Our process-gas skids need a gauge that reads the pressure difference between two gas lines and trips two alarms by itself.
We want a differential manometer with two trip relays, to bolt into existing panels and plumbing.

1. Range: process port minus reference port, −50 to +50 Torr (±6.67 kPa), given as 0 to 10 V. The reading must not depend on the kind of gas.
2. Trips: two, each with its own screwdriver setting, lamp and relay contact for 0.5 A at 24 V DC. Relays drop out without power.
3. Gases: corrosive, chlorine-bearing gas at the process port; clean, dry nitrogen at the reference port. The process side holds at most 2 cm³.
4. Line pressure: 250 kPa on both ports together may shift the span by 0.5% at most.
5. Overpressure: 120 kPa more on the process port than on the reference port does no harm, and the output stays at its limit.
6. Ports: 1/4 inch tubes on one axis, 120.7 ±1 mm from mouth to mouth, each with 22 mm of straight tube free for fittings.
7. Mounting: four No. 10 or M5 screws, driven from above, on 88.9 mm across the tubes by 19.05 mm along them. At most 115 mm wide across the tubes and 85 mm high.
8. Cable: our plug is a 15-pin high-density D-sub socket with 4-40 screws 25.0 mm apart, and comes from above. It gives ±15 V at 100 mA a rail. A tug or push of 80 N on it must do no harm.
9. Handling: 50 N sideways at either tube mouth causes no leak and no lasting bend.
10. Use: indoors, 10 to 40 °C. Zero is set with the housing shut; span must not be turned by accident.
11. Mass: at most 0.6 kg.
12. Volume 3,000 a year; works cost at most 350 euros each.

The designer's answer:

## A small signal under large pressures

Full scale is 6.67 kPa. The overpressure is 18 times that and the line pressure 37 times. The sensing piece must therefore be soft, stop against something solid, and sit in a body that hardly moves.

| Principle | Verdict |
|---|---|
| Heated wire | Reads differently in each gas |
| Silicon strain chip behind oil | The oil needs a second, isolating foil, whose stiffness adds to a 50 Torr signal |
| Foil with electrodes on both sides | Puts ceramic and electrodes in the corrosive gas |
| **Foil with two electrodes on the reference side** | Chosen: the process gas meets only metal |

## Foil, gap and stop

The foil is nickel alloy 625, 0.075 mm thick and 32 mm free, stretched to 160 MPa, or 12 N/mm. At full scale its centre moves at most 0.00667 × 16² / (4 × 12) = 0.036 mm.

An alumina disc carries a centre electrode of 16.5 mm and a ring electrode of 21.5 to 27.6 mm. Over the centre electrode the foil moves on average 0.87 of its centre travel, over the ring 0.40. The difference between the two capacitances is the signal.

A 0.1 mm shim sets the gap. Less 0.01 mm of metallising, 0.09 mm remains, 2.5 times the full-scale travel. Beyond that the foil lies on the centre electrode. If the ring were flush, the foil could earth both electrodes and the output would lose its meaning. The ring therefore lies 0.03 mm further back. I estimate that it stays clear up to 140 kPa.

A wave spring presses the disc on its seat with 180 N. Even if the whole foil's load reached the disc, 120 kPa would give 0.12 × 804 mm² = 96 N.

Venting the process line first can put 250 kPa on the foil in reverse, where it may bear only 8 kPa by itself. The process cover's floor therefore lies 0.08 mm from the foil, 2.2 times the full-scale travel, and is its stop face. With the foil's bending stiffness of 8 N·mm, I estimate 6 × √(2 × 0.08 × 0.25 × 8) / 0.075² = 600 MPa of bending at its rim, and 790 MPa with the tension. Hard-rolled alloy 625 yields above 1,000 MPa. The bore's edge is chamfered, so that it doesn't cut the foil.

## Keeping the body out of the reading

Line pressure bends the process cover, which tilts its rim and changes the foil's tension. The cover's floor is 6.4 mm thick and the seam is welded 2 mm deep; I estimate at most a 0.3% shift in span. A 3 mm floor would bend about ten times as much.

Temperature matters as well. A stainless ring round the foil would expand 3.2 µm/m·K more than the foil. Over 30 K that changes the tension by 28 MPa, or 18%. So process cover, foil and body ring are all alloy 625. The reference cover, welded on 18 mm from the foil, and its tube see only nitrogen. The cost aim makes them 316L.

The recess in front of the foil is only as deep as its stop needs, 0.08 mm. With bore and tube the process side holds 0.7 cm³.

## Two tubes out of one housing

The welded sensor is 120.7 mm long with a tube at each end. The housing is 69.9 mm long and splits on the tube axis, so the sensor drops in from above. Each tube has 25.4 mm free. The sides lean 27°, so they leave the die without added draft.

The sensor hangs on a sheet mount. Feet bent from the sheet would carry the bend's error: 1° is 0.6 mm at the housing's end, where a tube has 0.175 mm of play in its notch. Instead the flat web lies on two milled pillars, and no bend sets the tubes' direction.

The shells hold about 45 cm³ of metal. Zinc would add about 0.18 kg and break the mass limit, so they are aluminium.

## Boards

The signal board stands upright round the reference tube, close to the electrodes' leads, with the mount's web as a shield. Laid flat between capsule and trip board, where only 1.6 mm is free, it would need a taller housing. The trip board lies under the roof and keeps the relays away from the picofarad signals.

The sensor is unheated, which keeps the supply budget at 75 mA.

## Plug loads that miss the solder

Screwing the cover to nuts in the connector would hang it on soldered pins. Here the jack screws pass through roof, connector and trip board into two steel posts in the lower shell. The posts are set to a gauge and locked, with the connector's flange 0.1 mm under the ceiling. The roof's spring then holds the seam shut with an estimated 300 N, more than the 80 N tug.

## Materials and processes

| Piece | Material | Process and what it asks |
|---|---|---|
| Shells | aluminium A380 | die cast; even walls, draft, slanted holes drilled later |
| Bracket | S235 | laser cut, joggled; holes clear of bends |
| Mount | DC01 | laser cut, one bend, zinc plated |
| Process cover, body ring | alloy 625 | turned; foil lands lapped, stop face gauged 0.08 mm below its land, disc seat ground |
| Reference cover, locking ring | 316L | turned; blind threads |
| Tubes | alloy 625; 316L | drawn stock, sawn and chamfered |
| Foil, shims | alloy 625 | blanked; the foil has a skirt for stretching |
| Electrode disc | alumina | pressed, fired, ground, metallised |
| Leads | Kovar | bent wire, one shape for both |
| Boards | FR4 | etched, placed, soldered |
| Label, span cover | polyester film | cut, stuck on |

Bought: wave spring, glass feedthroughs, D-sub, jack screws, posts, standoffs, relays, trimmers, lamps, headers, sockets, nuts and screws.

## Order of assembly

1. Weld the tubes to their covers and the feedthroughs into the reference cover.
2. Stretch the foil, weld it between process cover and body ring, trim its skirt and weld the seam to depth.
3. Stack shim, disc with leads, second shim, locking ring and spring. Weld on the reference cover, then seal the leads in their pins.
4. Fit mount, spacers and signal board.
5. Set the posts in the lower shell. Screw the mount to the pillars with film centring the tubes in their notches, then fit the trip board.
6. Calibrate; fit upper shell, label, jack screws, span cover and bracket.

## Check against the brief

| Need | Verdict |
|---|---|
| 1 Range | Open: the boards' circuit isn't in the model yet; it must be designed, then tested at calibration. The kind of gas doesn't matter: the foil feels only pressure, and only nitrogen lies between it and the electrodes |
| 2 Trips | To be tested at calibration, once their circuit is drawn. The two relays, for 1 A at 30 V DC and without latching, are 5.2 mm high and stand in the 6.2 mm over the trip board. The board's spacing does not allow mains |
| 3 Gases, volume | Volume met: 0.7 cm³. The process gas touches only alloy 625; the thin foil's life in it is to be tested |
| 4 Span shift | Estimated at most 0.3%; to be tested |
| 5 Overpressure | Estimated good to 140 kPa; to be tested |
| 6 Ports | Met: 120.7 mm, 25.4 mm free |
| 7 Mounting | Met: 101.6 mm wide, 74.2 mm high over the jack screws, four 5.3 mm holes on 88.9 × 19.05 mm |
| 8 Cable | To be tested: a straight tug or push gives at most 80 × 88.9 / 4 / 12 mm³ = 148 MPa in the bracket between its screw holes, below yield, but a slanting tug is not worked out and must be before release. Current budget 75 mA, to be measured |
| 9 Handling | To be tested: 50 × 60.35 / 18.5 mm³ = 163 MPa at the reference tube's root, close to annealed 316L's yield; the sheet mount's twist under this load is not worked out. That must be done before release; if no margin is left, the tube needs a thicker wall or the mount a thicker sheet |
| 10 Use | Zero hole open and span hole covered: met. Drift to be tested |
| 11 Mass | Met: 0.5 kg |
| 12 Cost | Not costed; open until it is. Served by 316L on the reference side, one lead shape and cast shells |

One weak spot I don't accept untested: venting the process line first can put 250 kPa on the foil in reverse, and through a torn foil chlorine-bearing gas can reach the nitrogen line and whoever opens it. Before release a foil must withstand 250 kPa in reverse on its stop face. Venting the nitrogen line first puts 250 kPa on it forwards, beyond the 140 kPa estimated; its stress there, and whether the spring still holds the disc on its seat, must be worked out and tested too.

Dust over about 0.04 mm from the process line can lodge between foil and stop face and falsify the reading. This stays open until the buyer says how finely the gas is filtered; if dust of that size gets through, the line needs a finer filter.

Weak spots I accept:
- Above about 140 kPa of overpressure the foil may also touch the ring electrode, and the reading is then false.
- A sideways pull only slightly above 50 N may bend the reference tube before its notch supports it.
- The unheated sensor needs time to settle after switching on; how long is to be tested.
- The capsule cannot be opened or flushed with liquid.
- The jumpers that set a trip to act above or below its threshold are reached only with the upper shell off.

design.py (build123d, millimetres) builds the pieces and their assembly, and ends with product, the parts list, where each made piece names the folder of its shop programs. Its other words: bodies: what moves as one, the first standing still; joins: how the copies of a body hold; joints: a tree, each at 0 in the pose drawn; flexible: thin and springy; order: each copy with the way it comes from, and how far; show: about six seconds of the product at work; stands: false if it is held, hung or bolted down; mounted: what a wall, door or bench holds; yearly: how many are made in a year; spec: the ratings, loads, sizes and flows of such a product.

FILE: design.py
"""Differential capacitance manometer, +-50 Torr, with two trip relays."""
from math import atan2, cos, degrees, radians, sin, tan

from build123d import *


# Housing. Heights count from the tubes' axis, unless they are the bracket's.
LENGTH, HEIGHT = 69.9, 62.9
CORNER_Y, FLAT_Y, CORNER_R = 37.6, 21.7, 7  # the hexagon over the rims
RIM_W, RIM_H, RIM_CHAMFER, RIM_BLEND = 5.5, 1.45, 2.3, 1.2
WALL, END_WALL, INNER_R = 1.6, 2.4, 1
DRAFT, CORE_DRAFT = 1, 2
ROOF = HEIGHT / 2 - RIM_H
CEILING = ROOF - WALL
WAIST, ROOM = LENGTH - 2 * RIM_W, LENGTH - 2 * END_WALL
SLOPE = degrees(atan2(CORNER_Y - FLAT_Y, HEIGHT / 2))
NOTCH_D = 6.7
LEDGE_Y, LIP_T, LIP_H, LIP_PLAY, ROOT_R = 31.6, 1.45, 2, 0.1, 0.5
LAMP_X, LAMP_YS, LAMP_HOLE = -19.3, (11.5, -5), 4
TRIP_YS, TRIP_HOLE = (5, -11.5), 4.8
ZERO, SPAN, TRIM_HOLE = (-23.7, 19.5), (-16.9, 16), 4.6  # x, and the way up the front slope
LABEL_T, LABEL_W, LABEL_END, LABEL_R, COVER_D = 0.2, WAIST - 0.6, 3.5, 2, 9  # the label ends that far up the slopes

# Connector: D-sub shell E, 15 pins high density, with 4-40 UNC jack screws
PLUG_X, PLUG_H, FLANGE_T, PLUG_PIN_D, JACK_PITCH = -6.2, 6.2, 0.8, 0.76, 25
WINDOW_W, WINDOW_L, WINDOW_R, JACK_HOLE, JACK_RELIEF = 11, 20.5, 2, 3.2, 5.6
JACK_D, JACK_THREAD, JACK_AF, JACK_H, JACK_L, JACK_DEPTH = 2.845, 0.635, 4.75, 4.75, 15.9, 4
JACKS = [(0, side * JACK_PITCH / 2) for side in (-1, 1)]
PLUG_PINS = [(1.98 * row, first + 2.29 * k) for row, first in ((-1, -4.315), (0, -5.46), (1, -4.315)) for k in range(5)]

# Bracket
BRACKET_T, BRACKET_BEND = 2, 1.6
BRACKET_L, BRACKET_W, BRACKET_H, BRACKET_R = 101.6, 38.1, 8, 3
STEP_Y, NECK_Y, NECK_W = 36.8, 27.5, 27  # the neck runs on straight under the housing
FOOT_GRID, FOOT_HOLE = (19.05, 88.9), 5.3  # for No. 10 or M5 screws
BRACKET_SCREWS, M4_CLEAR = [(-7.5, 0), (7.5, 0)], 4.5
PAD_L, PAD_W, PAD_R, BOSS_D, BOSS_H = 26, 34, 3, 8, 4
AXIS_Z = BRACKET_H + HEIGHT / 2

OVER_TUBES, TUBE_D, TUBE_BORE, TUBE_CHAMFER = 120.7, 6.35, 4.55, 0.25

# Capsule, along its own z from the foil toward the reference port
CAPSULE_D, FOIL_D, FOIL_T = 38, 32, 0.075
FOIL_BLANK = 60  # the stretching ring grips the skirt that stands out of the capsule; it is trimmed off after welding
PX_T, PX_DEPTH, STUB_L = 6.5, 0.08, 2  # the Px cover's floor is the foil's stop in reverse
RING_L, RING_BORE, SEAT_H = 18, 35, 3
RELIEF_D, RELIEF_W = 35.6, 1  # the wheel that grinds the seat runs out into this groove
SHIM_D, SHIM_BORE, GAP = 34.2, 28, 0.1  # the disc's nose centres the shim, clear of the seat's corner
DISC_D, DISC_T, NOSE_D = 34.7, 6, 27.6
RING_STEP = 0.03  # up to 140 kPa the foil stays off the ring electrode, so overpressure holds the output at its limit
SPOT_D, RING_ELECTRODE_BORE, MOAT_DEPTH, VENT_D = 16.5, 21.5, 0.5, 1.5
LOCK_D, LOCK_BORE, LOCK_L = 34.8, 28.5, 6.5
WAVE_D, WAVE_BORE, WAVE_T, WAVES, WAVE_PRELOAD = 34.5, 27.5, 0.7, 3, 0.55
LID_T, SPIGOT_L, SPIGOT_D = 8, 3, RING_BORE + 0.02  # the spigot only locates the cover; the weld holds it
FEED_R, FEED_ANGLES, FEED_D, FEED_HOLE = 9, (210, 330), 4, 4.05
BEAD_D, BEAD_L, FEED_PIN_D, FEED_PIN_L = 3.2, 4, 1.5, 12
LEAD_D, LEAD_HOLE, LEAD_JOG, LEAD_ANGLE, LEAD_R = 0.8, 0.9, 3, 45, 1.6
STUDS = [(6.5, 8), (-6.5, 8), (0, -13)]
EDGE = 0.2
SEAT_Z = FOIL_T + SEAT_H
DISC_Z = FOIL_T + GAP
LOCK_Z = DISC_Z + DISC_T + GAP
LID_Z = FOIL_T + RING_L - SPIGOT_L
LID_X = 0  # the Pr cover's outer face
FOIL_X = LID_X + LID_T + LID_Z
PX_TUBE_L = OVER_TUBES / 2 - FOIL_X - PX_T - STUB_L
PR_TUBE_L = OVER_TUBES / 2 + LID_X - STUB_L

# Mount, standoffs and boards
SHEET_T, BEND_R = 1.5, 1.5
M25, M25_CLEAR, M25_DEPTH = 2.5, 2.9, 5.5
HEX_AF, STUD_L, SPACER_L = 4.5, 6, 18
CLINCH_D, CLINCH_L = 4.2, 5
BOARD_T = 1.6
EAR_X, EAR_Y, EAR_W = 22, 18.5, 12
TUBE_CLEAR, FEED_CLEAR = 8, 6.5
TRIP_Z = CEILING - PLUG_H - BOARD_T
EAR_Z = TRIP_Z - CLINCH_L
EAR_ROOT = EAR_Z - BEND_R - 2
# The mount's flat web lies on the milled faces of two pillars, so that no bend sets the tubes' direction.
# It floats on its two screws, which are tightened while strips of film centre the tubes in their notches.
WEB_X, WING_Y, WING_Z, MOUNT_Y, MOUNT_Z, FLOAT_HOLE = LID_X - SHEET_T, 28.5, -4, 25, 3.5, 3.3
PILLAR_Y, PILLAR_Z, PILLAR_T, PILLAR_STOCK, PILLAR_PLAY = 22, 7.5, 4, 0.3, 1
FACE_Y, FACE_Z, FACE_MILL = WING_Y + 0.4, WING_Z - 0.8, 4
# The jack screws pass through roof, connector and trip board into two steel posts in the lower shell; no solder carries the cover.
# Before the sensor goes in, the posts are screwed to a gauge, with the board on them, and locked by their nuts. That takes up
# 0.8 either way. The flange is set 0.1 under the ceiling, so the roof's spring holds the seam shut with 300 N; it is drawn shut.
POST_L, POST_STUD, POST_DEPTH, POST_TRAVEL = 38.1, 9.5, 9.5, 0.8
NUT_AF, NUT_H, LUG_D, LUG_DEPTH = 6.35, 2.4, 6, 7.6
LUG_Z = TRIP_Z - POST_L - POST_TRAVEL - NUT_H
TRIP_FROM, TRIP_TO, TRIP_W, BOARD_R = -24.5, 29, 44, 1.5
SIGNAL_X = LID_X - SHEET_T - SPACER_L - BOARD_T
SIGNAL_OUTLINE = [(30.2, 4.5), (23, 19), (-23, 19), (-30.2, 4.5), (-30.2, -4.5), (-23, -19), (23, -19), (30.2, -4.5)]
PIN_HOLE, LAMP_PIN_HOLE = 1, 0.9
LINK_PITCH, LINK_Y, LINK_PLAY, SOCKET_H, HEADER_REACH = 2.54, 17.5, 0.8, 8.5, 5.3  # a stock right-angle header of 2 x 3 pins and its socket
LINK_X, LINK_Z = SIGNAL_X + BOARD_T + LINK_PITCH, TRIP_Z - SOCKET_H - LINK_PLAY - HEADER_REACH
JUMPERS, JUMPER_PITCH, JUMPER_HOLE = [(24.77, 10), (24.77, -10)], 1.27, 0.65
RELAYS, RELAY_SIZE = [(10, 8), (10, -8)], (10, 6.5, 5.2)
TRIM_DEPTH, SIDE_SCREW_H, TOP_SCREW = 7, 2.6, (1.2, 0.65)
TRIM_SCREW_D, TRIM_SCREW_L, TRIM_SCREW_IN = 1.8, 3.5, 2

UP = (Align.CENTER, Align.CENTER, Align.MIN)
DOWN = (Align.CENTER, Align.CENTER, Align.MAX)
FRONT = Plane((0, RIM_H / cos(radians(SLOPE)) - CORNER_Y, 0), (1, 0, 0), (0, -cos(radians(SLOPE)), sin(radians(SLOPE))))


def polar(r, angle):
    return r * cos(radians(angle)), r * sin(radians(angle))


EARS = [(EAR_X, side * EAR_Y) for side in (-1, 1)]
POSTS = [(PLUG_X, y) for _, y in JACKS]
MOUNT_SCREWS = [(side * MOUNT_Y, MOUNT_Z) for side in (-1, 1)]
FEEDS = [polar(FEED_R, angle) for angle in FEED_ANGLES]
WEB_HOLES = [(TUBE_CLEAR, [(0, 0)]), (FEED_CLEAR, FEEDS), (M25_CLEAR, STUDS), (FLOAT_HOLE, MOUNT_SCREWS)]
# One lead runs outward from the centre electrode, the other inward from the ring electrode.
LEADS = [Rot(0, 0, angle) * Pos(FEED_R + way * LEAD_JOG, 0) * Rot(0, 0, 90 + 90 * way) for angle, way in zip(FEED_ANGLES, (-1, 1))]
LEAD_START = DISC_Z + 0.5
LEAD_BEND = LOCK_Z + 2.5
LEAD_END = FOIL_X - SIGNAL_X + 1.2
# Where the zero and span trimmers stand on the signal board
TRIMMERS = [tuple(FRONT.from_local_coords((x, up, -TRIM_DEPTH)))[1:] for x, up in (ZERO, SPAN)]


def prism(inset, length, lean):
    """The upper half of the hexagon, inset from the rims, between ends that lean in."""
    top = length / 2 - HEIGHT * tan(radians(lean))
    with BuildPart() as part:
        with BuildSketch(Plane.YZ) as section:
            Polygon((CORNER_Y, 0), (FLAT_Y, HEIGHT / 2), (-FLAT_Y, HEIGHT / 2), (-CORNER_Y, 0), (-FLAT_Y, -HEIGHT / 2), (FLAT_Y, -HEIGHT / 2), align=None)
            fillet(section.vertices(), CORNER_R)
            offset(amount=-inset)
        extrude(amount=LENGTH, both=True)
        with BuildSketch(Plane.XZ):
            Polygon((-length / 2, 0), (length / 2, 0), (top, HEIGHT), (-top, HEIGHT), align=None)
        extrude(amount=2 * CORNER_Y, both=True, mode=Mode.INTERSECT)
    return part.part


def end_edges(part):
    """The edges round both ends of a prism, but for the seam."""
    ends = part.faces().sort_by(Axis.X)
    return [edge for face in (ends[0], ends[-1]) for edge in face.edges() if edge.center().Z > 0.1]


def half_body():
    """The outside of a shell: a waist between two chamfered rims."""
    with BuildPart() as body:
        add(prism(0, LENGTH, DRAFT))
        chamfer(end_edges(body), RIM_CHAMFER)
        fillet([edge for edge in body.edges(Select.LAST) if edge.center().Z > 0.1 and edge.bounding_box().size.X < 1], RIM_BLEND)
        add(prism(-1, WAIST, -DRAFT), mode=Mode.SUBTRACT)
        add(prism(RIM_H, WAIST + RIM_W, 0))
    return body.part


def half_room(play=0):
    with BuildPart() as room:
        add(prism(RIM_H + WALL + play, ROOM - 2 * play, CORE_DRAFT))
        fillet(end_edges(room), INNER_R)
    return room.part


def roof_openings(jack_slot):
    with BuildSketch() as openings:
        with Locations((PLUG_X, 0)):
            RectangleRounded(WINDOW_W, WINDOW_L, WINDOW_R)
            SlotCenterToCenter(JACK_PITCH, jack_slot, rotation=90)
        with Locations([(LAMP_X, y) for y in LAMP_YS]):
            Circle(LAMP_HOLE / 2)
        with Locations([(LAMP_X, y) for y in TRIP_YS]):
            Circle(TRIP_HOLE / 2)
    return openings.sketch


def upper_casting():
    with BuildPart() as shell:
        add(half_body())
        add(half_room(), mode=Mode.SUBTRACT)
        Cylinder(NOTCH_D / 2, OVER_TUBES, rotation=(0, 90, 0), mode=Mode.SUBTRACT)
        with BuildSketch(Plane.XY.offset(CEILING)):
            add(roof_openings(JACK_HOLE))
        extrude(amount=WALL, mode=Mode.SUBTRACT)
    return shell.part


def make_upper_shell():
    with BuildPart() as shell:
        add(upper_casting())
        with BuildSketch(FRONT), Locations(ZERO, SPAN):
            Circle(TRIM_HOLE / 2)
        extrude(amount=-2 * WALL, mode=Mode.SUBTRACT)
    return shell.part


def lower_body():
    """The outside of the lower shell, with a pad for the bracket."""
    with BuildPart() as body:
        add(half_body(), rotation=(180, 0, 0))
        with BuildSketch(Plane.XY.offset(-HEIGHT / 2)):
            RectangleRounded(PAD_L, PAD_W, PAD_R)
        extrude(amount=RIM_H, taper=-10)
        with Locations([(x, y, -HEIGHT / 2) for x, y in BRACKET_SCREWS]):  # cored for the drill
            Cone(1.6, 1.3, 5.5, align=UP, mode=Mode.SUBTRACT)
    return body.part


def pillars():
    """With stock on the faces for the mount."""
    with BuildPart() as part:
        with BuildSketch(Plane.XY.offset(PILLAR_Z)), Locations((WEB_X - PILLAR_T, PILLAR_Y)):
            RectangleRounded(PILLAR_T + PILLAR_STOCK, CORNER_Y, INNER_R, align=Align.MIN)
            mirror(about=Plane.XZ)
        extrude(amount=HEIGHT, dir=(0, 0, -1), taper=-CORE_DRAFT)
    return part.part


def lower_casting():
    with BuildPart() as room:
        add(half_room(), rotation=(180, 0, 0))
        with BuildSketch():  # leaves a ledge along each side
            Rectangle(2 * LENGTH, 2 * LEDGE_Y)
        extrude(amount=-HEIGHT, taper=CORE_DRAFT, mode=Mode.INTERSECT)
        with BuildSketch(Plane.XY.offset(LUG_Z)), Locations(POSTS):
            Circle(LUG_D / 2)
        with BuildSketch(Plane.XY.offset(BOSS_H - CEILING)), Locations(BRACKET_SCREWS):
            Circle(BOSS_D / 2)
        extrude(amount=CEILING, dir=(0, 0, -1), taper=-CORE_DRAFT, mode=Mode.SUBTRACT)
        fillet(room.edges(Select.NEW), ROOT_R)
        add(pillars(), mode=Mode.SUBTRACT)
        fillet([edge for edge in room.edges(Select.NEW) if edge.center().Z < -0.1], ROOT_R)
    with BuildPart() as lips:  # they locate the upper shell, across and along
        with BuildSketch(Plane.YZ) as section:
            lean, foot = LIP_H * tan(radians(CORE_DRAFT)), LEDGE_Y + LIP_T
            Polygon((LEDGE_Y, 0), (LEDGE_Y, -1), (foot + 1, -1), (foot + 1, 0), (foot, 0), (foot - lean, LIP_H), (LEDGE_Y + lean, LIP_H), align=None)
            fillet(section.vertices().sort_by_distance((foot, 0))[0], ROOT_R)
            mirror(about=Plane.YZ)
        extrude(amount=LENGTH, both=True)
        add(half_room(LIP_PLAY), mode=Mode.INTERSECT)
    with BuildPart() as shell:
        add(lower_body())
        add(room.part, mode=Mode.SUBTRACT)
        Cylinder(NOTCH_D / 2, OVER_TUBES, rotation=(0, 90, 0), mode=Mode.SUBTRACT)
        add(pillars() & half_room(PILLAR_PLAY))
        add(lips.part)
    return shell.part


def make_lower_shell():
    with BuildPart() as shell:
        add(lower_casting())
        with BuildSketch(Plane.XY.offset(FACE_Z)), Locations((WEB_X + FACE_MILL / 2, 0)):
            SlotCenterToCenter(2 * FACE_Y, FACE_MILL, rotation=90)
        extrude(amount=HEIGHT, mode=Mode.SUBTRACT)
        with BuildSketch(Plane.YZ), Locations(MOUNT_SCREWS):
            Circle(M25 / 2)
        extrude(amount=-2 * PILLAR_T, mode=Mode.SUBTRACT)
        with Locations([(x, y, LUG_Z) for x, y in POSTS]):
            Hole(JACK_D / 2, LUG_DEPTH)
        with Locations(BRACKET_SCREWS):
            Hole(2)
    return shell.part


def make_label():
    with BuildPart() as label:
        add(prism(RIM_H - LABEL_T, LABEL_W, 0))
        add(prism(RIM_H, LENGTH, 0), mode=Mode.SUBTRACT)
        with BuildSketch(FRONT, Rot(0, 0, 180) * FRONT.location):
            Rectangle(LENGTH, 2 * (LABEL_END + LABEL_R))
            with Locations((0, LABEL_END)):
                RectangleRounded(LABEL_W, HEIGHT, LABEL_R, align=(Align.CENTER, Align.MIN), mode=Mode.SUBTRACT)
        extrude(amount=WALL, both=True, mode=Mode.SUBTRACT)
        with BuildSketch(Plane.XY.offset(ROOF)):
            add(roof_openings(JACK_RELIEF))
        with BuildSketch(FRONT), Locations(ZERO, SPAN):
            Circle(TRIM_HOLE / 2)
        extrude(amount=1, both=True, mode=Mode.SUBTRACT)
    return label.part


def ring(d, bore, length):
    with BuildPart() as part:
        with BuildSketch():
            Circle(d / 2)
            if bore:
                Circle(bore / 2, mode=Mode.SUBTRACT)
        extrude(amount=length)
    return part.part


def make_span_cover():
    return ring(COVER_D, 0, LABEL_T)


def folded(plane, points, width, thickness, radius):
    """A strip of sheet along its middle line."""
    with BuildPart() as strip:
        with BuildSketch(plane):
            with BuildLine():
                FilletPolyline(points, radius=radius + thickness / 2)
            trace(line_width=thickness)
        extrude(amount=width / 2, both=True)
    return strip.part


def bracket_strip(length, width):
    low, high, step = BRACKET_T / 2, BRACKET_H - BRACKET_T / 2, STEP_Y - BRACKET_T / 2
    half = [(length / 2, low), (step, low), (step, high)]
    return folded(Plane.YZ, half + [(-y, z) for y, z in reversed(half)], width, BRACKET_T, BRACKET_BEND)


def make_bracket():
    shoulder = STEP_Y - BRACKET_T - BRACKET_BEND
    with BuildPart() as bracket:
        add(bracket_strip(BRACKET_L, BRACKET_W))
        with BuildSketch() as plan:
            RectangleRounded(BRACKET_W, BRACKET_L, BRACKET_R)
            with PolarLocations(0, 2):
                Polygon((BRACKET_W / 2, -shoulder), (BRACKET_W / 2, shoulder), (NECK_W / 2, NECK_Y), (NECK_W / 2, -NECK_Y), align=None, mode=Mode.SUBTRACT)
            fillet(plan.vertices().filter_by_position(Axis.Y, -NECK_Y - 1, NECK_Y + 1), BRACKET_R)
            with GridLocations(*FOOT_GRID, 2, 2):
                Circle(FOOT_HOLE / 2, mode=Mode.SUBTRACT)
            with Locations(BRACKET_SCREWS):
                Circle(M4_CLEAR / 2, mode=Mode.SUBTRACT)
        extrude(amount=BRACKET_H, mode=Mode.INTERSECT)
    return bracket.part


def turned(*profile):
    """A section of (diameter, z) turned about z."""
    with BuildPart() as part:
        with BuildSketch(Plane.XZ):
            Polygon([(d / 2, z) for d, z in profile], align=None)
        revolve(axis=Axis.Z)
    return part.part


def tube(length):
    """Square at the butt weld, chamfered at the mouth."""
    c = TUBE_CHAMFER
    return turned((TUBE_BORE, 0), (TUBE_D, 0), (TUBE_D, length - c), (TUBE_D - 2 * c, length), (TUBE_BORE + 2 * c, length), (TUBE_BORE, length - c))


def make_px_tube():
    return tube(PX_TUBE_L)


def make_pr_tube():
    return tube(PR_TUBE_L)


def make_px_cover():
    """A very shallow cup with a stub for the tube's weld. With its tube it holds 0.7 cm3. Its floor stops the foil in reverse.
    The floor's thickness and the deep seam keep the span within 0.3% at 275 kPa."""
    return turned((TUBE_BORE, -PX_T - STUB_L), (TUBE_D, -PX_T - STUB_L), (TUBE_D, -PX_T), (CAPSULE_D - 2 * EDGE, -PX_T), (CAPSULE_D, EDGE - PX_T),
                  (CAPSULE_D, 0), (FOIL_D, 0), (FOIL_D, -PX_DEPTH), (TUBE_BORE + 2 * EDGE, -PX_DEPTH), (TUBE_BORE, -PX_DEPTH - EDGE))


def make_diaphragm():
    """Hard-rolled foil, welded in at 160 MPa of tension, then trimmed. 50 Torr bow it 0.032; from about 140 Torr it lies on the centre land, which is its stop."""
    return ring(CAPSULE_D, 0, FOIL_T)


def make_body_ring():
    return turned((FOIL_D, 0), (CAPSULE_D, 0), (CAPSULE_D, RING_L), (RING_BORE, RING_L), (RING_BORE, SEAT_H + RELIEF_W), (RELIEF_D, SEAT_H + RELIEF_W),
                  (RELIEF_D, SEAT_H), (FOIL_D, SEAT_H))


def make_shim():
    """One sets the electrodes' gap. The other sets the spring's load; a low spring takes more than one."""
    return ring(SHIM_D, SHIM_BORE, GAP)


def electrode_disc(stock):
    """With stock on the faces that are ground."""
    with BuildPart() as disc:
        add(turned((0, -stock), (SPOT_D, -stock), (SPOT_D, MOAT_DEPTH), (RING_ELECTRODE_BORE, MOAT_DEPTH), (RING_ELECTRODE_BORE, RING_STEP - stock),
                   (NOSE_D + 2 * stock, RING_STEP - stock), (NOSE_D + 2 * stock, SEAT_H - stock),
                   (DISC_D + 2 * stock, SEAT_H - stock), (DISC_D + 2 * stock, DISC_T + stock), (0, DISC_T + stock)))
        with Locations(LEADS):
            Hole(LEAD_HOLE / 2)
        with Locations((0, (SPOT_D + RING_ELECTRODE_BORE) / 4)):
            Hole(VENT_D / 2)
    return disc.part


def make_electrode_disc():
    """The two lands of its face carry the electrodes, 0.01 thick. With their fringe fields they have 23 pF each."""
    return electrode_disc(0)


def make_locking_ring():
    with BuildPart() as lock:
        add(ring(LOCK_D, LOCK_BORE, LOCK_L))
        chamfer(lock.edges().filter_by(GeomType.CIRCLE).group_by(SortBy.RADIUS)[-1], EDGE)
    return lock.part


def make_pr_cover():
    with BuildPart() as cover:
        add(turned((TUBE_BORE, 0), (SPIGOT_D - 2 * EDGE, 0), (SPIGOT_D, 3 * EDGE), (SPIGOT_D, SPIGOT_L), (CAPSULE_D, SPIGOT_L), (CAPSULE_D, LID_T - EDGE),
                   (CAPSULE_D - 2 * EDGE, LID_T), (TUBE_D, LID_T), (TUBE_D, LID_T + STUB_L), (TUBE_BORE, LID_T + STUB_L)))
        with Locations(FEEDS):
            Hole(FEED_HOLE / 2)
        with Locations([(x, y, LID_T) for x, y in STUDS]):
            Hole(M25 / 2, M25_DEPTH)
    return cover.part


def make_lead():
    """Its jog keeps the feedthrough from pulling on the disc."""
    with BuildPart() as lead:
        with BuildLine(Plane.XZ):
            FilletPolyline((0, LEAD_START), (0, LEAD_BEND), (LEAD_JOG, LEAD_BEND + LEAD_JOG / tan(radians(LEAD_ANGLE))), (LEAD_JOG, LEAD_END), radius=LEAD_R)
        with BuildSketch(Plane.XY.offset(LEAD_START)):
            Circle(LEAD_D / 2)
        sweep()
    return lead.part


def mount_outline(top):
    """Seen along the tubes, with the ears standing up to that height."""
    skirt, outer, inner = PILLAR_Y - 2.5, EAR_Y + EAR_W / 2, EAR_Y - EAR_W / 2
    side = [(skirt, -CAPSULE_D / 2), (skirt, WING_Z), (WING_Y, WING_Z), (WING_Y, PILLAR_Z), (outer, PILLAR_Z), (outer, top), (inner, top), (inner, EAR_ROOT)]
    return side + [(-y, z) for y, z in reversed(side)]


def make_capsule_mount():
    """A web that shields the signal board from the capsule, two wings for the pillars and two ears for the trip board."""
    web, ear = LID_X - SHEET_T / 2, EAR_Z + SHEET_T / 2
    with BuildPart() as mount:
        add(folded(Plane.XZ, [(web, -HEIGHT), (web, ear), (EAR_X + EAR_W / 2, ear)], 2 * CORNER_Y, SHEET_T, BEND_R))
        with BuildSketch(Plane.YZ) as plan:
            Polygon(mount_outline(HEIGHT), align=None)
            fillet(plan.vertices(), BEND_R)
            for d, places in WEB_HOLES:
                with Locations(places):
                    Circle(d / 2, mode=Mode.SUBTRACT)
        extrude(amount=LENGTH, both=True, mode=Mode.INTERSECT)
        with Locations(EARS):
            Hole(CLINCH_D / 2)
    return mount.part


def make_signal_board():
    with BuildPart() as board:
        with BuildSketch() as plan:
            Polygon(SIGNAL_OUTLINE, align=None)
            fillet(plan.vertices(), BOARD_R)
        extrude(amount=BOARD_T)
        Hole(TUBE_CLEAR / 2)
        with Locations(STUDS):
            Hole(M25_CLEAR / 2)
        with Locations(FEEDS):
            Hole(PIN_HOLE / 2)
        with Locations((LINK_Y, LINK_Z)), GridLocations(LINK_PITCH, LINK_PITCH, 3, 2):
            Hole(PIN_HOLE / 2)
    return board.part


def make_trip_board():
    with BuildPart() as board:
        with BuildSketch(), Locations(((TRIP_FROM + TRIP_TO) / 2, 0)):
            RectangleRounded(TRIP_TO - TRIP_FROM, TRIP_W, BOARD_R)
        extrude(amount=BOARD_T)
        with Locations(EARS):
            Hole(M25_CLEAR / 2)
        with Locations((PLUG_X, 0)):
            with Locations(PLUG_PINS):
                Hole(PIN_HOLE / 2)
            with Locations(JACKS):
                Hole(JACK_HOLE / 2)
        with Locations((LINK_X, LINK_Y)), GridLocations(LINK_PITCH, LINK_PITCH, 2, 3):
            Hole(PIN_HOLE / 2)
        with Locations([(LAMP_X, y) for y in LAMP_YS]), GridLocations(LINK_PITCH, 0, 2, 1):
            Hole(LAMP_PIN_HOLE / 2)
        with Locations(JUMPERS), GridLocations(JUMPER_PITCH, 0, 3, 1):
            Hole(JUMPER_HOLE / 2)
    return board.part


# Bought parts


def make_wave_spring():
    """Drawn at its free height. Its load is over three times the foil's push on the disc at 140 kPa."""
    rise = LID_Z - LOCK_Z - LOCK_L + WAVE_PRELOAD - WAVE_T
    rims = [Spline([(*polar(d / 2, a), rise * (1 - cos(radians(WAVES * a))) / 2) for a in range(0, 360, 10)], periodic=True) for d in (WAVE_BORE, WAVE_D)]
    with BuildPart() as spring:
        add(Solid.extrude(Face.make_surface_from_curves(*(rim.edge() for rim in rims)), (0, 0, WAVE_T)))
    return spring.part


def make_feedthrough():
    """A flanged eyelet. Its glass bead holds a tubular pin."""
    return turned((BEAD_D, -BEAD_L), (FEED_D, -BEAD_L), (FEED_D, 0), (FEED_D + 1.5, 0), (FEED_D + 1.5, 0.6), (BEAD_D, 0.6))


def make_feedthrough_pin():
    """A funnel at the cover's inner face takes the lead in; the outer end is welded shut round it."""
    return turned((FEED_PIN_D - EDGE, 0), (FEED_PIN_D, 0), (FEED_PIN_D, FEED_PIN_L), (LEAD_HOLE, FEED_PIN_L), (LEAD_HOLE, 2 * EDGE))


def dee(grow):
    """The D-sub's outline, grown from the inside of its shell."""
    with BuildSketch() as outline:
        Trapezoid(17.9 + 2.4 * grow, 8.4 + 2 * grow, 80, rotation=-90)
        fillet(outline.vertices(), 2.6 + grow)
    return outline.sketch


def make_connector():
    with BuildPart() as plug:
        with BuildSketch(Plane.XY.offset(PLUG_H)):
            RectangleRounded(12.5, 30.8, 1)
        extrude(amount=-FLANGE_T)
        with BuildSketch(Plane.XY.offset(PLUG_H)):
            add(dee(0.4))
        extrude(amount=5.9)
        with BuildSketch():
            add(dee(0))
        extrude(amount=3 * PLUG_H, mode=Mode.SUBTRACT)
        with Locations((0, 0, PLUG_H + 3.5)), GridLocations(9.8, 4, 2, 3):  # earthing dimples
            Cylinder(0.7, 1, rotation=(0, 90, 0), mode=Mode.SUBTRACT)
        with Locations(JACKS):  # plain spacers
            Cylinder(2.75, PLUG_H, align=UP)
            Hole(JACK_HOLE / 2)
    return plug.part


def make_connector_insulator():
    with BuildPart() as insulator:
        for grow, height in ((1.1, PLUG_H - FLANGE_T), (0, PLUG_H)):
            with BuildSketch():
                add(dee(grow))
            extrude(amount=height)
        with Locations(PLUG_PINS):
            Hole(PLUG_PIN_D / 2)
    return insulator.part


def make_connector_pin():
    with BuildPart() as pin:
        with Locations((0, 0, -3)):
            Cylinder(PLUG_PIN_D / 2, PLUG_H + 8, align=UP)
        fillet(pin.edges().sort_by(Axis.Z)[-1], 0.3)
    return pin.part


def make_jumper():
    """A header of three pins, with a shunt on the first two."""
    with BuildPart() as jumper:
        Box(3 * JUMPER_PITCH, 2.1, 1, align=UP)
        with Locations((0, 0, -2.3)), GridLocations(JUMPER_PITCH, 0, 3, 1):
            Box(0.4, 0.4, 6.3, align=UP)
        with Locations((-JUMPER_PITCH / 2, 0, 1)):
            Box(2 * JUMPER_PITCH, 1.3, 3.5, align=UP)
    return jumper.part


def hex_stud(af, height, d, length, depth):
    """A hexagon with a thread below it and a tapped hole above."""
    with BuildPart() as stud:
        with BuildSketch():
            RegularPolygon(af / 2, 6, major_radius=False, rotation=30)
        extrude(amount=height)
        add(turned((0, 0), (2 * af, 0), (2 * af, height - af * 0.3), (af, height), (0, height)), mode=Mode.INTERSECT)
        Cylinder(d / 2, length, align=DOWN)
        with Locations((0, 0, height)):
            CounterSinkHole(d / 2, d / 2 + 0.25, depth)
    return stud.part


def make_jack_screw():
    return hex_stud(JACK_AF, JACK_H, JACK_D, JACK_L, JACK_DEPTH)


def make_spacer():
    return hex_stud(HEX_AF, SPACER_L, M25, STUD_L, 7)


def make_post():
    return hex_stud(JACK_AF, POST_L, JACK_D, POST_STUD, POST_DEPTH)


def make_post_nut():
    with BuildPart() as nut:
        with BuildSketch():
            RegularPolygon(NUT_AF / 2, 6, major_radius=False, rotation=30)
            Circle(JACK_D / 2, mode=Mode.SUBTRACT)
        extrude(amount=NUT_H)
    return nut.part


def make_clinch_standoff():
    return ring(CLINCH_D, M25, CLINCH_L)


def pan_screw(d, length, head_d, head_h):
    with BuildPart() as screw:
        Cylinder(head_d / 2, head_h, align=UP)
        fillet(screw.edges().sort_by(Axis.Z)[-1], head_h / 2)
        Cylinder(d / 2, length, align=DOWN)
        with Locations((0, 0, head_h)), PolarLocations(0, 2, angular_range=180):
            Box(head_d / 2, d / 5, head_h, mode=Mode.SUBTRACT)
    return screw.part


def make_lamp():
    with BuildPart() as lamp:
        Cylinder(1.5, 8, align=UP)
        fillet(lamp.edges().sort_by(Axis.Z)[-1], 1.45)
        Cylinder(1.9, 3.8, align=UP)
        with GridLocations(LINK_PITCH, 0, 2, 1):
            Box(0.5, 0.5, BOARD_T + 0.8, align=DOWN)
    return lamp.part


def make_relay():
    with BuildPart() as relay:
        Box(*RELAY_SIZE, align=UP)
    return relay.part


TOP_SCREW_SEAT = Pos(*TOP_SCREW, 5.1 - TRIM_SCREW_IN)
SIDE_SCREW_SEAT = Pos(0, 2.4 - TRIM_SCREW_IN, SIDE_SCREW_H) * Rot(-90, 0, 0)


def trimmer(size, seat):
    with BuildPart() as body:
        Box(*size, align=UP)
        with Locations(seat):
            Cylinder(TRIM_SCREW_D / 2 + 0.03, TRIM_SCREW_L, align=UP, mode=Mode.SUBTRACT)
    return body.part


def make_trimmer_screw():
    with BuildPart() as screw:
        Cylinder(TRIM_SCREW_D / 2, TRIM_SCREW_L, align=UP)
        with Locations((0, 0, TRIM_SCREW_L)):
            Box(TRIM_SCREW_D, 0.5, 1, mode=Mode.SUBTRACT)
    return screw.part


def make_header():
    """Two rows of right-angle pins that reach from the signal board up into the socket."""
    with BuildPart() as header:
        with Locations((0, HEADER_REACH - LINK_PITCH / 2, 0)):
            Box(3 * LINK_PITCH, LINK_PITCH, 2 * LINK_PITCH, align=UP)
        for y, z in ((LINK_PITCH / 2, LINK_PITCH / 2), (-LINK_PITCH / 2, 1.5 * LINK_PITCH)):
            with GridLocations(LINK_PITCH, 0, 3, 1), Locations((0, y - 0.32, z + 0.32)):
                Box(0.64, 0.64, z + BOARD_T + 1.5, align=(Align.CENTER, Align.MIN, Align.MAX))
                Box(0.64, HEADER_REACH - y + 6, 0.64, align=(Align.CENTER, Align.MIN, Align.MAX))
    return header.part


def make_socket():
    with BuildPart() as socket:
        Box(2 * LINK_PITCH, 3 * LINK_PITCH, SOCKET_H, align=DOWN)
        with GridLocations(LINK_PITCH, LINK_PITCH, 2, 3):
            Box(0.3, 0.6, BOARD_T + 1.2, align=UP)
            with Locations((0, 0, -SOCKET_H)):
                Box(0.7, 0.7, 6.5, align=UP, mode=Mode.SUBTRACT)
    return socket.part


AXIS = Pos(0, 0, AXIS_Z)
CAPSULE = Plane((FOIL_X, 0, AXIS_Z), (0, -1, 0), (-1, 0, 0)).location
LID_FACE = CAPSULE * Pos(0, 0, LID_Z + LID_T)
SIGNAL = AXIS * Plane.YZ.offset(SIGNAL_X).location
TRIP_TOP = AXIS * Pos(0, 0, TRIP_Z + BOARD_T)
TRIP_TRIMMERS = [TRIP_TOP * Pos(LAMP_X - TOP_SCREW[0], y - TOP_SCREW[1]) for y in TRIP_YS]
SIDE_TRIMMERS = [SIGNAL * Pos(*TRIMMERS[0]) * Rot(0, 0, 90 - SLOPE) * Rot(0, 180, 0), SIGNAL * Pos(*TRIMMERS[1], BOARD_T) * Rot(0, 0, 90 - SLOPE)]

if __name__ == "__main__":
    shim, lead, feedthrough, lamp = make_shim(), make_lead(), make_feedthrough(), make_lamp()
    bead, feed_pin = ring(BEAD_D, FEED_PIN_D, BEAD_L), make_feedthrough_pin()
    plug_pin, jumper, relay = make_connector_pin(), make_jumper(), make_relay()
    spacer, post, post_nut, clinch, jack_screw = make_spacer(), make_post(), make_post_nut(), make_clinch_standoff(), make_jack_screw()
    small_screw, bracket_screw, trimmer_screw = pan_screw(M25, 6, 5, 2.1), pan_screw(4, 8, 8, 3.1), make_trimmer_screw()
    top_trimmer, side_trimmer = trimmer((4.8, 3.5, 5.1), TOP_SCREW_SEAT), trimmer((4.6, 4.8, 3.7), SIDE_SCREW_SEAT)
    assembly = Compound(children=[
        AXIS * make_lower_shell(),  # Lower shell-1
        AXIS * make_upper_shell(),  # Upper shell-1
        AXIS * make_label(),  # Label-1
        AXIS * FRONT.location * Pos(*SPAN, LABEL_T) * make_span_cover(),  # Span cover-1
        Pos(0, 0, 0) * make_bracket(),  # Bracket-1
        CAPSULE * make_px_cover(),  # Px cover-1
        CAPSULE * Pos(0, 0, -PX_T - STUB_L) * Rot(180, 0, 0) * make_px_tube(),  # Px tube-1
        CAPSULE * make_diaphragm(),  # Diaphragm-1
        CAPSULE * Pos(0, 0, FOIL_T) * make_body_ring(),  # Body ring-1
        *[CAPSULE * Pos(0, 0, z) * shim for z in (SEAT_Z, LOCK_Z - GAP)],  # Shim
        CAPSULE * Pos(0, 0, DISC_Z) * make_electrode_disc(),  # Electrode disc-1
        *[CAPSULE * place * lead for place in LEADS],  # Lead
        CAPSULE * Pos(0, 0, LOCK_Z) * make_locking_ring(),  # Locking ring-1
        CAPSULE * Pos(0, 0, LOCK_Z + LOCK_L) * make_wave_spring(),  # Wave spring-1
        CAPSULE * Pos(0, 0, LID_Z) * make_pr_cover(),  # Pr cover-1
        LID_FACE * Pos(0, 0, STUB_L) * make_pr_tube(),  # Pr tube-1
        *[LID_FACE * Pos(x, y) * feedthrough for x, y in FEEDS],  # Feedthrough
        *[LID_FACE * Pos(x, y, -BEAD_L) * bead for x, y in FEEDS],  # Feedthrough glass
        *[LID_FACE * Pos(x, y, -LID_T) * feed_pin for x, y in FEEDS],  # Feedthrough pin
        AXIS * make_capsule_mount(),  # Capsule mount-1
        *[AXIS * Pos(x, y, EAR_Z) * clinch for x, y in EARS],  # Clinch standoff
        *[LID_FACE * Pos(x, y, SHEET_T) * spacer for x, y in STUDS],  # Spacer
        SIGNAL * make_signal_board(),  # Signal board-1
        SIGNAL * Pos(LINK_Y, LINK_Z, BOARD_T) * make_header(),  # Header-1
        *[place * side_trimmer for place in SIDE_TRIMMERS],  # Side trimmer
        *[place * SIDE_SCREW_SEAT * trimmer_screw for place in SIDE_TRIMMERS],  # Side trimmer screw
        *[SIGNAL * Pos(x, y) * Rot(180, 0, 0) * small_screw for x, y in STUDS],  # Signal board screw
        *[AXIS * Pos(LID_X, y, z) * Rot(0, 90, 0) * small_screw for y, z in MOUNT_SCREWS],  # Mount screw
        *[AXIS * Pos(x, y, TRIP_Z - POST_L) * post for x, y in POSTS],  # Post
        *[AXIS * Pos(x, y, LUG_Z) * post_nut for x, y in POSTS],  # Post nut
        AXIS * Pos(0, 0, TRIP_Z) * make_trip_board(),  # Trip board-1
        AXIS * Pos(LINK_X, LINK_Y, TRIP_Z) * make_socket(),  # Socket-1
        TRIP_TOP * Pos(PLUG_X, 0) * make_connector(),  # Connector-1
        TRIP_TOP * Pos(PLUG_X, 0) * make_connector_insulator(),  # Connector insulator-1
        *[TRIP_TOP * Pos(PLUG_X + x, y) * plug_pin for x, y in PLUG_PINS],  # Connector pin
        *[TRIP_TOP * Pos(x, y) * jumper for x, y in JUMPERS],  # Jumper
        *[TRIP_TOP * Pos(x, y) * relay for x, y in RELAYS],  # Relay
        *[TRIP_TOP * Pos(LAMP_X, y) * lamp for y in LAMP_YS],  # Lamp
        *[place * top_trimmer for place in TRIP_TRIMMERS],  # Trip trimmer
        *[place * TOP_SCREW_SEAT * trimmer_screw for place in TRIP_TRIMMERS],  # Trip trimmer screw
        *[TRIP_TOP * Pos(x, y) * small_screw for x, y in EARS],  # Trip board screw
        *[AXIS * Pos(x, y, ROOF) * jack_screw for x, y in POSTS],  # Jack screw
        *[Pos(x, y, BRACKET_H - BRACKET_T) * Rot(180, 0, 0) * bracket_screw for x, y in BRACKET_SCREWS],  # Bracket screw
    ])


def made(folder, material, finish, **more):
    return {"folder": folder, "material": material, "finish": finish, **more}


def thread(male, d, pitch, start, end):
    return {"male": male, "d": d, "pitch": pitch, "from": [0, 0, start], "to": [0, 0, end]}


def standoff(name, grams, d, pitch, length, stud, depth):
    return {"bought": name, "material": "stainless steel 303", "finish": "stainless steel", "grams": grams,
            "threads": [thread(True, d, pitch, 0, -stud), thread(False, d, pitch, length, length - depth)]}


def copies(name, count):
    return [f"{name}-{k + 1}" for k in range(count)]


def put(names, way, travel):
    return {"put": names if isinstance(names, list) else [names], "from": list(way), "travel": travel}


def adjuster(name, piece, k, place):
    """A trimmer's screw. Its worm keeps the setting, and slips at the ends of its twelve turns."""
    return {"name": name, "type": "hinge", "on": "frame", "moves": name, "at": list(place.position), "axis": list(place.z_axis.direction),
            "holds_by": [f"{piece}-{k}", f"{piece} screw-{k}"]}


ABOVE, BELOW, PX_SIDE, PR_SIDE = (0, 0, 1), (0, 0, -1), (1, 0, 0), (-1, 0, 0)
TOP_TRIMMER, SIDE_TRIMMER = "trimmer potentiometer 10k, 12 turns, top adjust", "trimmer potentiometer 10k, 12 turns, side adjust"
D_SUB = "D-sub plug, shell E, 15 pins high density, upright, on plain spacers"
FEEDTHROUGH = "hermetic feedthrough 4 mm, glass-sealed tubular pin, weldable"
PROCESS_SIDE = ["Px tube-1", "Px cover-1", "Diaphragm-1"]
REFERENCE_SIDE = ["Body ring-1", "Pr cover-1", "Pr tube-1", "Electrode disc-1", "Locking ring-1", "Wave spring-1",
                  *(copy for name in ("Shim", "Lead", "Feedthrough", "Feedthrough glass", "Feedthrough pin") for copy in copies(name, 2))]

product = {
    "name": "Differential capacitance manometer",
    "yearly": 3000,
    "pieces": {
        "Lower shell": made("lower_shell", "aluminium A380", "aluminium"),
        "Upper shell": made("upper_shell", "aluminium A380", "aluminium"),
        "Label": made("label", "polyester film", "#e6e2d2 plastic", flexible=True),
        "Span cover": made("span_cover", "polyester film", "#eeebdf plastic"),
        "Bracket": made("bracket", "mild steel S235", "black paint"),
        "Px cover": made("px_cover", "nickel alloy 625", "stainless steel"),
        "Px tube": made("px_tube", "nickel alloy 625", "stainless steel"),
        "Diaphragm": made("diaphragm", "nickel alloy 625", "stainless steel"),
        "Body ring": made("body_ring", "nickel alloy 625", "stainless steel"),
        "Shim": made("shim", "nickel alloy 625", "stainless steel"),
        "Electrode disc": made("electrode_disc", "ceramic Al2O3", "white ceramic"),
        "Lead": made("lead", "nickel alloy Kovar", "nickel"),
        "Locking ring": made("locking_ring", "stainless steel 316L", "stainless steel"),
        "Pr cover": made("pr_cover", "stainless steel 316L", "stainless steel"),
        "Pr tube": made("pr_tube", "stainless steel 316L", "stainless steel"),
        "Capsule mount": made("capsule_mount", "steel DC01", "zinc steel"),
        "Signal board": made("signal_board", "FR4", "green plastic"),
        "Trip board": made("trip_board", "FR4", "green plastic"),
        "Wave spring": {"bought": "wave spring washer 34.5 x 27.5 x 0.7, three waves, extra hard, 180 N at 2.3 high",
                        "material": "stainless spring steel 301", "finish": "stainless steel", "flexible": True},
        "Feedthrough": {"bought": FEEDTHROUGH, "material": "nickel alloy Kovar", "finish": "nickel"},
        "Feedthrough glass": {"bought": FEEDTHROUGH, "material": "borosilicate glass 3.3", "finish": "clear"},
        "Feedthrough pin": {"bought": FEEDTHROUGH, "material": "nickel alloy Kovar", "finish": "nickel"},
        "Connector insulator": {"bought": D_SUB, "material": "PBT-GF30 V0", "finish": "black plastic"},
        "Connector pin": {"bought": D_SUB, "material": "brass C260", "finish": "gold"},
        "Connector": {"bought": D_SUB, "material": "steel DC01", "finish": "nickel", "inside": "blackened steel"},
        "Jack screw": {"bought": "D-sub jack screw 4-40 UNC x 5/8 inch, with locking patch", "material": "free-cutting steel 11SMnPb30", "finish": "brass",
                       "threads": [thread(True, JACK_D, JACK_THREAD, 0, -JACK_L), thread(False, JACK_D, JACK_THREAD, JACK_H, JACK_H - JACK_DEPTH)]},
        "Lamp": {"bought": "LED 3 mm green 2 V 10 mA, on a spacer", "finish": "#3f9468 plastic", "grams": 0.2},
        "Trip trimmer": {"bought": TOP_TRIMMER, "finish": "light grey plastic", "grams": 0.2},
        "Trip trimmer screw": {"bought": TOP_TRIMMER, "finish": "brass", "grams": 0.07},
        "Side trimmer": {"bought": SIDE_TRIMMER, "finish": "black plastic", "grams": 0.2},
        "Side trimmer screw": {"bought": SIDE_TRIMMER, "finish": "brass", "grams": 0.07},
        "Header": {"bought": "pin header 2 x 3, 2.54, right angle", "finish": "black plastic", "grams": 0.6},
        "Jumper": {"bought": "pin header 1 x 3, 1.27, with jumper", "finish": "black plastic", "grams": 0.05},
        "Relay": {"bought": "signal relay 10 x 6.5 x 5.2, surface mount, non-latching, 1 A at 30 V DC", "finish": "light grey plastic", "grams": 0.7},
        "Socket": {"bought": "pin socket 2 x 3, 2.54", "finish": "black plastic", "grams": 0.6},
        "Spacer": standoff("hex standoff M2.5 x 18, male-female", 2.3, M25, 0.45, SPACER_L, STUD_L, 7),
        "Post": standoff("hex standoff 4-40 UNC x 1 1/2 inch, male-female, stud 3/8 inch", 5.9, JACK_D, JACK_THREAD, POST_L, POST_STUD, POST_DEPTH),
        "Post nut": {"bought": "hexagon nut 4-40 UNC", "material": "stainless steel 304", "finish": "stainless steel",
                     "threads": [thread(False, JACK_D, JACK_THREAD, NUT_H, 0)]},
        "Clinch standoff": {"bought": "STANDOFF M2.5x5"},
        "Signal board screw": {"bought": "ISO7045 M2.5x6"},
        "Trip board screw": {"bought": "ISO7045 M2.5x6"},
        "Mount screw": {"bought": "ISO7045 M2.5x6"},
        "Bracket screw": {"bought": "ISO7045 M4x8"},
    },
    "bodies": {"frame": ["Lower shell-1"], "zero": ["Side trimmer screw-1"], "span": ["Side trimmer screw-2"],
               "trip A": ["Trip trimmer screw-1"], "trip B": ["Trip trimmer screw-2"]},
    "joins": [
        # laser butt welds, on a mandrel through both bores
        ["Px tube-1", "Px cover-1", "weld"], ["Pr tube-1", "Pr cover-1", "weld"],
        # Laser welds. Px cover and body ring are pressed on the stretched foil and welded to it from both sides of its skirt;
        # the skirt is trimmed, and a last pass joins all three 2 deep.
        ["Diaphragm-1", "Px cover-1", "weld"], ["Diaphragm-1", "Body ring-1", "weld"], ["Px cover-1", "Body ring-1", "weld"],
        ["Pr cover-1", "Body ring-1", "weld"],
        *[[name, "Pr cover-1", "weld"] for name in copies("Feedthrough", 2)],
        *[[f"Feedthrough glass-{k}", f"Feedthrough-{k}", "glue"] for k in (1, 2)],  # the glass is fused to eyelet and pin
        *[[name, "Electrode disc-1", "braze"] for name in copies("Lead", 2)],
        *[[f"Lead-{k}", f"Feedthrough pin-{k}", "weld"] for k in (1, 2)],  # by laser, so that no flux gets into the capsule
        *[[name, "Signal board-1", "solder"] for name in copies("Lead", 2)],
        *[[name, "Capsule mount-1", "press"] for name in copies("Clinch standoff", 2)],
        *[[name, "Signal board-1", "solder"] for name in ["Header-1", *copies("Side trimmer", 2)]],
        *[[name, "Trip board-1", "solder"] for name in ["Socket-1", *copies("Connector pin", 15), *copies("Jumper", 2), *copies("Relay", 2), *copies("Lamp", 2), *copies("Trip trimmer", 2)]],
        ["Label-1", "Upper shell-1", "glue"], ["Span cover-1", "Label-1", "glue"],
    ],
    "joints": [
        adjuster("zero", "Side trimmer", 1, SIDE_TRIMMERS[0] * SIDE_SCREW_SEAT), adjuster("span", "Side trimmer", 2, SIDE_TRIMMERS[1] * SIDE_SCREW_SEAT),
        adjuster("trip A", "Trip trimmer", 1, TRIP_TRIMMERS[0] * TOP_SCREW_SEAT), adjuster("trip B", "Trip trimmer", 2, TRIP_TRIMMERS[1] * TOP_SCREW_SEAT),
    ],
    "order": [
        {"group": "disc", "steps": [{"put": ["Electrode disc-1"]}, put(copies("Lead", 2), PR_SIDE, 10), put("Shim-1", PX_SIDE, 10)]},
        {"group": "lid", "steps": [{"put": ["Pr cover-1"]}, put("Pr tube-1", PR_SIDE, 10),
                                   *[put([f"Feedthrough{part}-{k}" for part in ("", " glass", " pin")], PR_SIDE, 10) for k in (1, 2)]]},
        {"group": "mount", "steps": [{"put": ["Capsule mount-1"]}, put(copies("Clinch standoff", 2), BELOW, 8)]},
        {"group": "signal", "steps": [
            {"put": ["Signal board-1"]}, put(["Side trimmer-1", "Side trimmer screw-1"], PR_SIDE, 10),
            put(["Side trimmer-2", "Side trimmer screw-2"], PX_SIDE, 10), put("Header-1", PX_SIDE, 10)]},
        {"group": "sensor", "steps": [
            {"put": ["Px cover-1"]}, put("Px tube-1", PX_SIDE, 10), put("Diaphragm-1", PR_SIDE, 10), put("Body ring-1", PR_SIDE, 10),
            put("@disc", PR_SIDE, 25), put("Shim-2", PR_SIDE, 45), put("Locking ring-1", PR_SIDE, 45),
            put("Wave spring-1", PR_SIDE, 40), put("@lid", PR_SIDE, 40), put("@mount", PR_SIDE, 90), put(copies("Spacer", 3), PR_SIDE, 70),
            put("@signal", PR_SIDE, 50), put(copies("Signal board screw", 3), PR_SIDE, 50)]},
        {"group": "trip", "steps": [
            {"put": ["Trip board-1"]}, put(["Trip trimmer-1", "Trip trimmer screw-1"], ABOVE, 10), put(["Trip trimmer-2", "Trip trimmer screw-2"], ABOVE, 10),
            put(["Connector-1", "Connector insulator-1", *copies("Connector pin", 15)], ABOVE, 10),
            put(copies("Lamp", 2) + copies("Jumper", 2) + copies("Relay", 2), ABOVE, 10), put("Socket-1", BELOW, 10)]},
        {"put": ["Lower shell-1"]}, put(copies("Post nut", 2), ABOVE, 40), put(copies("Post", 2), ABOVE, 50),
        put("@sensor", ABOVE, 60), put(copies("Mount screw", 2), PX_SIDE, 40), put("@trip", ABOVE, 20), put(copies("Trip board screw", 2), ABOVE, 20),
        put("Upper shell-1", ABOVE, 40), put("Label-1", ABOVE, 40),
        put(copies("Jack screw", 2), ABOVE, 25), put("Span cover-1", FRONT.z_dir, 10), put("Bracket-1", BELOW, 15), put(copies("Bracket screw", 2), BELOW, 15),
    ],
    "show": [{"move": {"zero": 360}, "seconds": 1.5}, {"move": {"trip A": 540}, "seconds": 1.5}, {"move": {"trip B": -540}, "seconds": 1.5}, {"light": True, "seconds": 1.5}],
    "stands": False, "mounted": ["Bracket-1"],
    "spec": {
        "size": [OVER_TUBES, BRACKET_L, AXIS_Z + ROOF + JACK_H], "grams": 500,
        "mates": [["Px tube-1", "tube 6.35", [OVER_TUBES / 2, 0, AXIS_Z], PX_SIDE], ["Pr tube-1", "tube 6.35", [-OVER_TUBES / 2, 0, AXIS_Z], PR_SIDE]],
        "vacuum": PROCESS_SIDE + REFERENCE_SIDE, "wetted": PROCESS_SIDE,
        "mbar": 0.007, "bar": 2.75, "range_c": [0, 50],  # the least that it resolves; line pressure on both ports
        "volts": 30, "watts": 2.25,  # two rails, +-15 V at 75 mA at most
        "loads": [*({"in": name, "bar": 2.75} for name in ("Px cover-1", "Body ring-1", "Pr cover-1")),
                  # What the foil bears alone. Under 1.4 bar on Px it lies on the disc, with 630 MPa at its rim; under 2.5 bar on Pr
                  # it lies on the Px cover's floor, with an estimated 790 MPa.
                  {"in": "Diaphragm-1", "bar": 0.08},
                  # a hand on the ports and on the plug
                  *({"on": "Px tube-1", "newtons": 100, "way": way, "at": [OVER_TUBES / 2, 0, AXIS_Z]} for way in (BELOW, ABOVE)),
                  *({"on": "Pr tube-1", "newtons": 100, "way": way, "at": [-OVER_TUBES / 2, 0, AXIS_Z]} for way in (PX_SIDE, ABOVE)),
                  *({"on": "Connector-1", "newtons": 100, "way": way, "at": [PLUG_X, 0, AXIS_Z + ROOF]} for way in (BELOW, ABOVE))],
        # Both ports are dead ends, one to each side of the foil.
        "flows": [{"of": "nitrogen", "bar": 2.75, "in": [OVER_TUBES / 2 - 1, 0, AXIS_Z], "out": [FOIL_X + 1, 0, AXIS_Z]},
                  {"of": "nitrogen", "bar": 2.75, "in": [1 - OVER_TUBES / 2, 0, AXIS_Z], "out": [FOIL_X - LOCK_Z - 1, 0, AXIS_Z]}],
    },
}
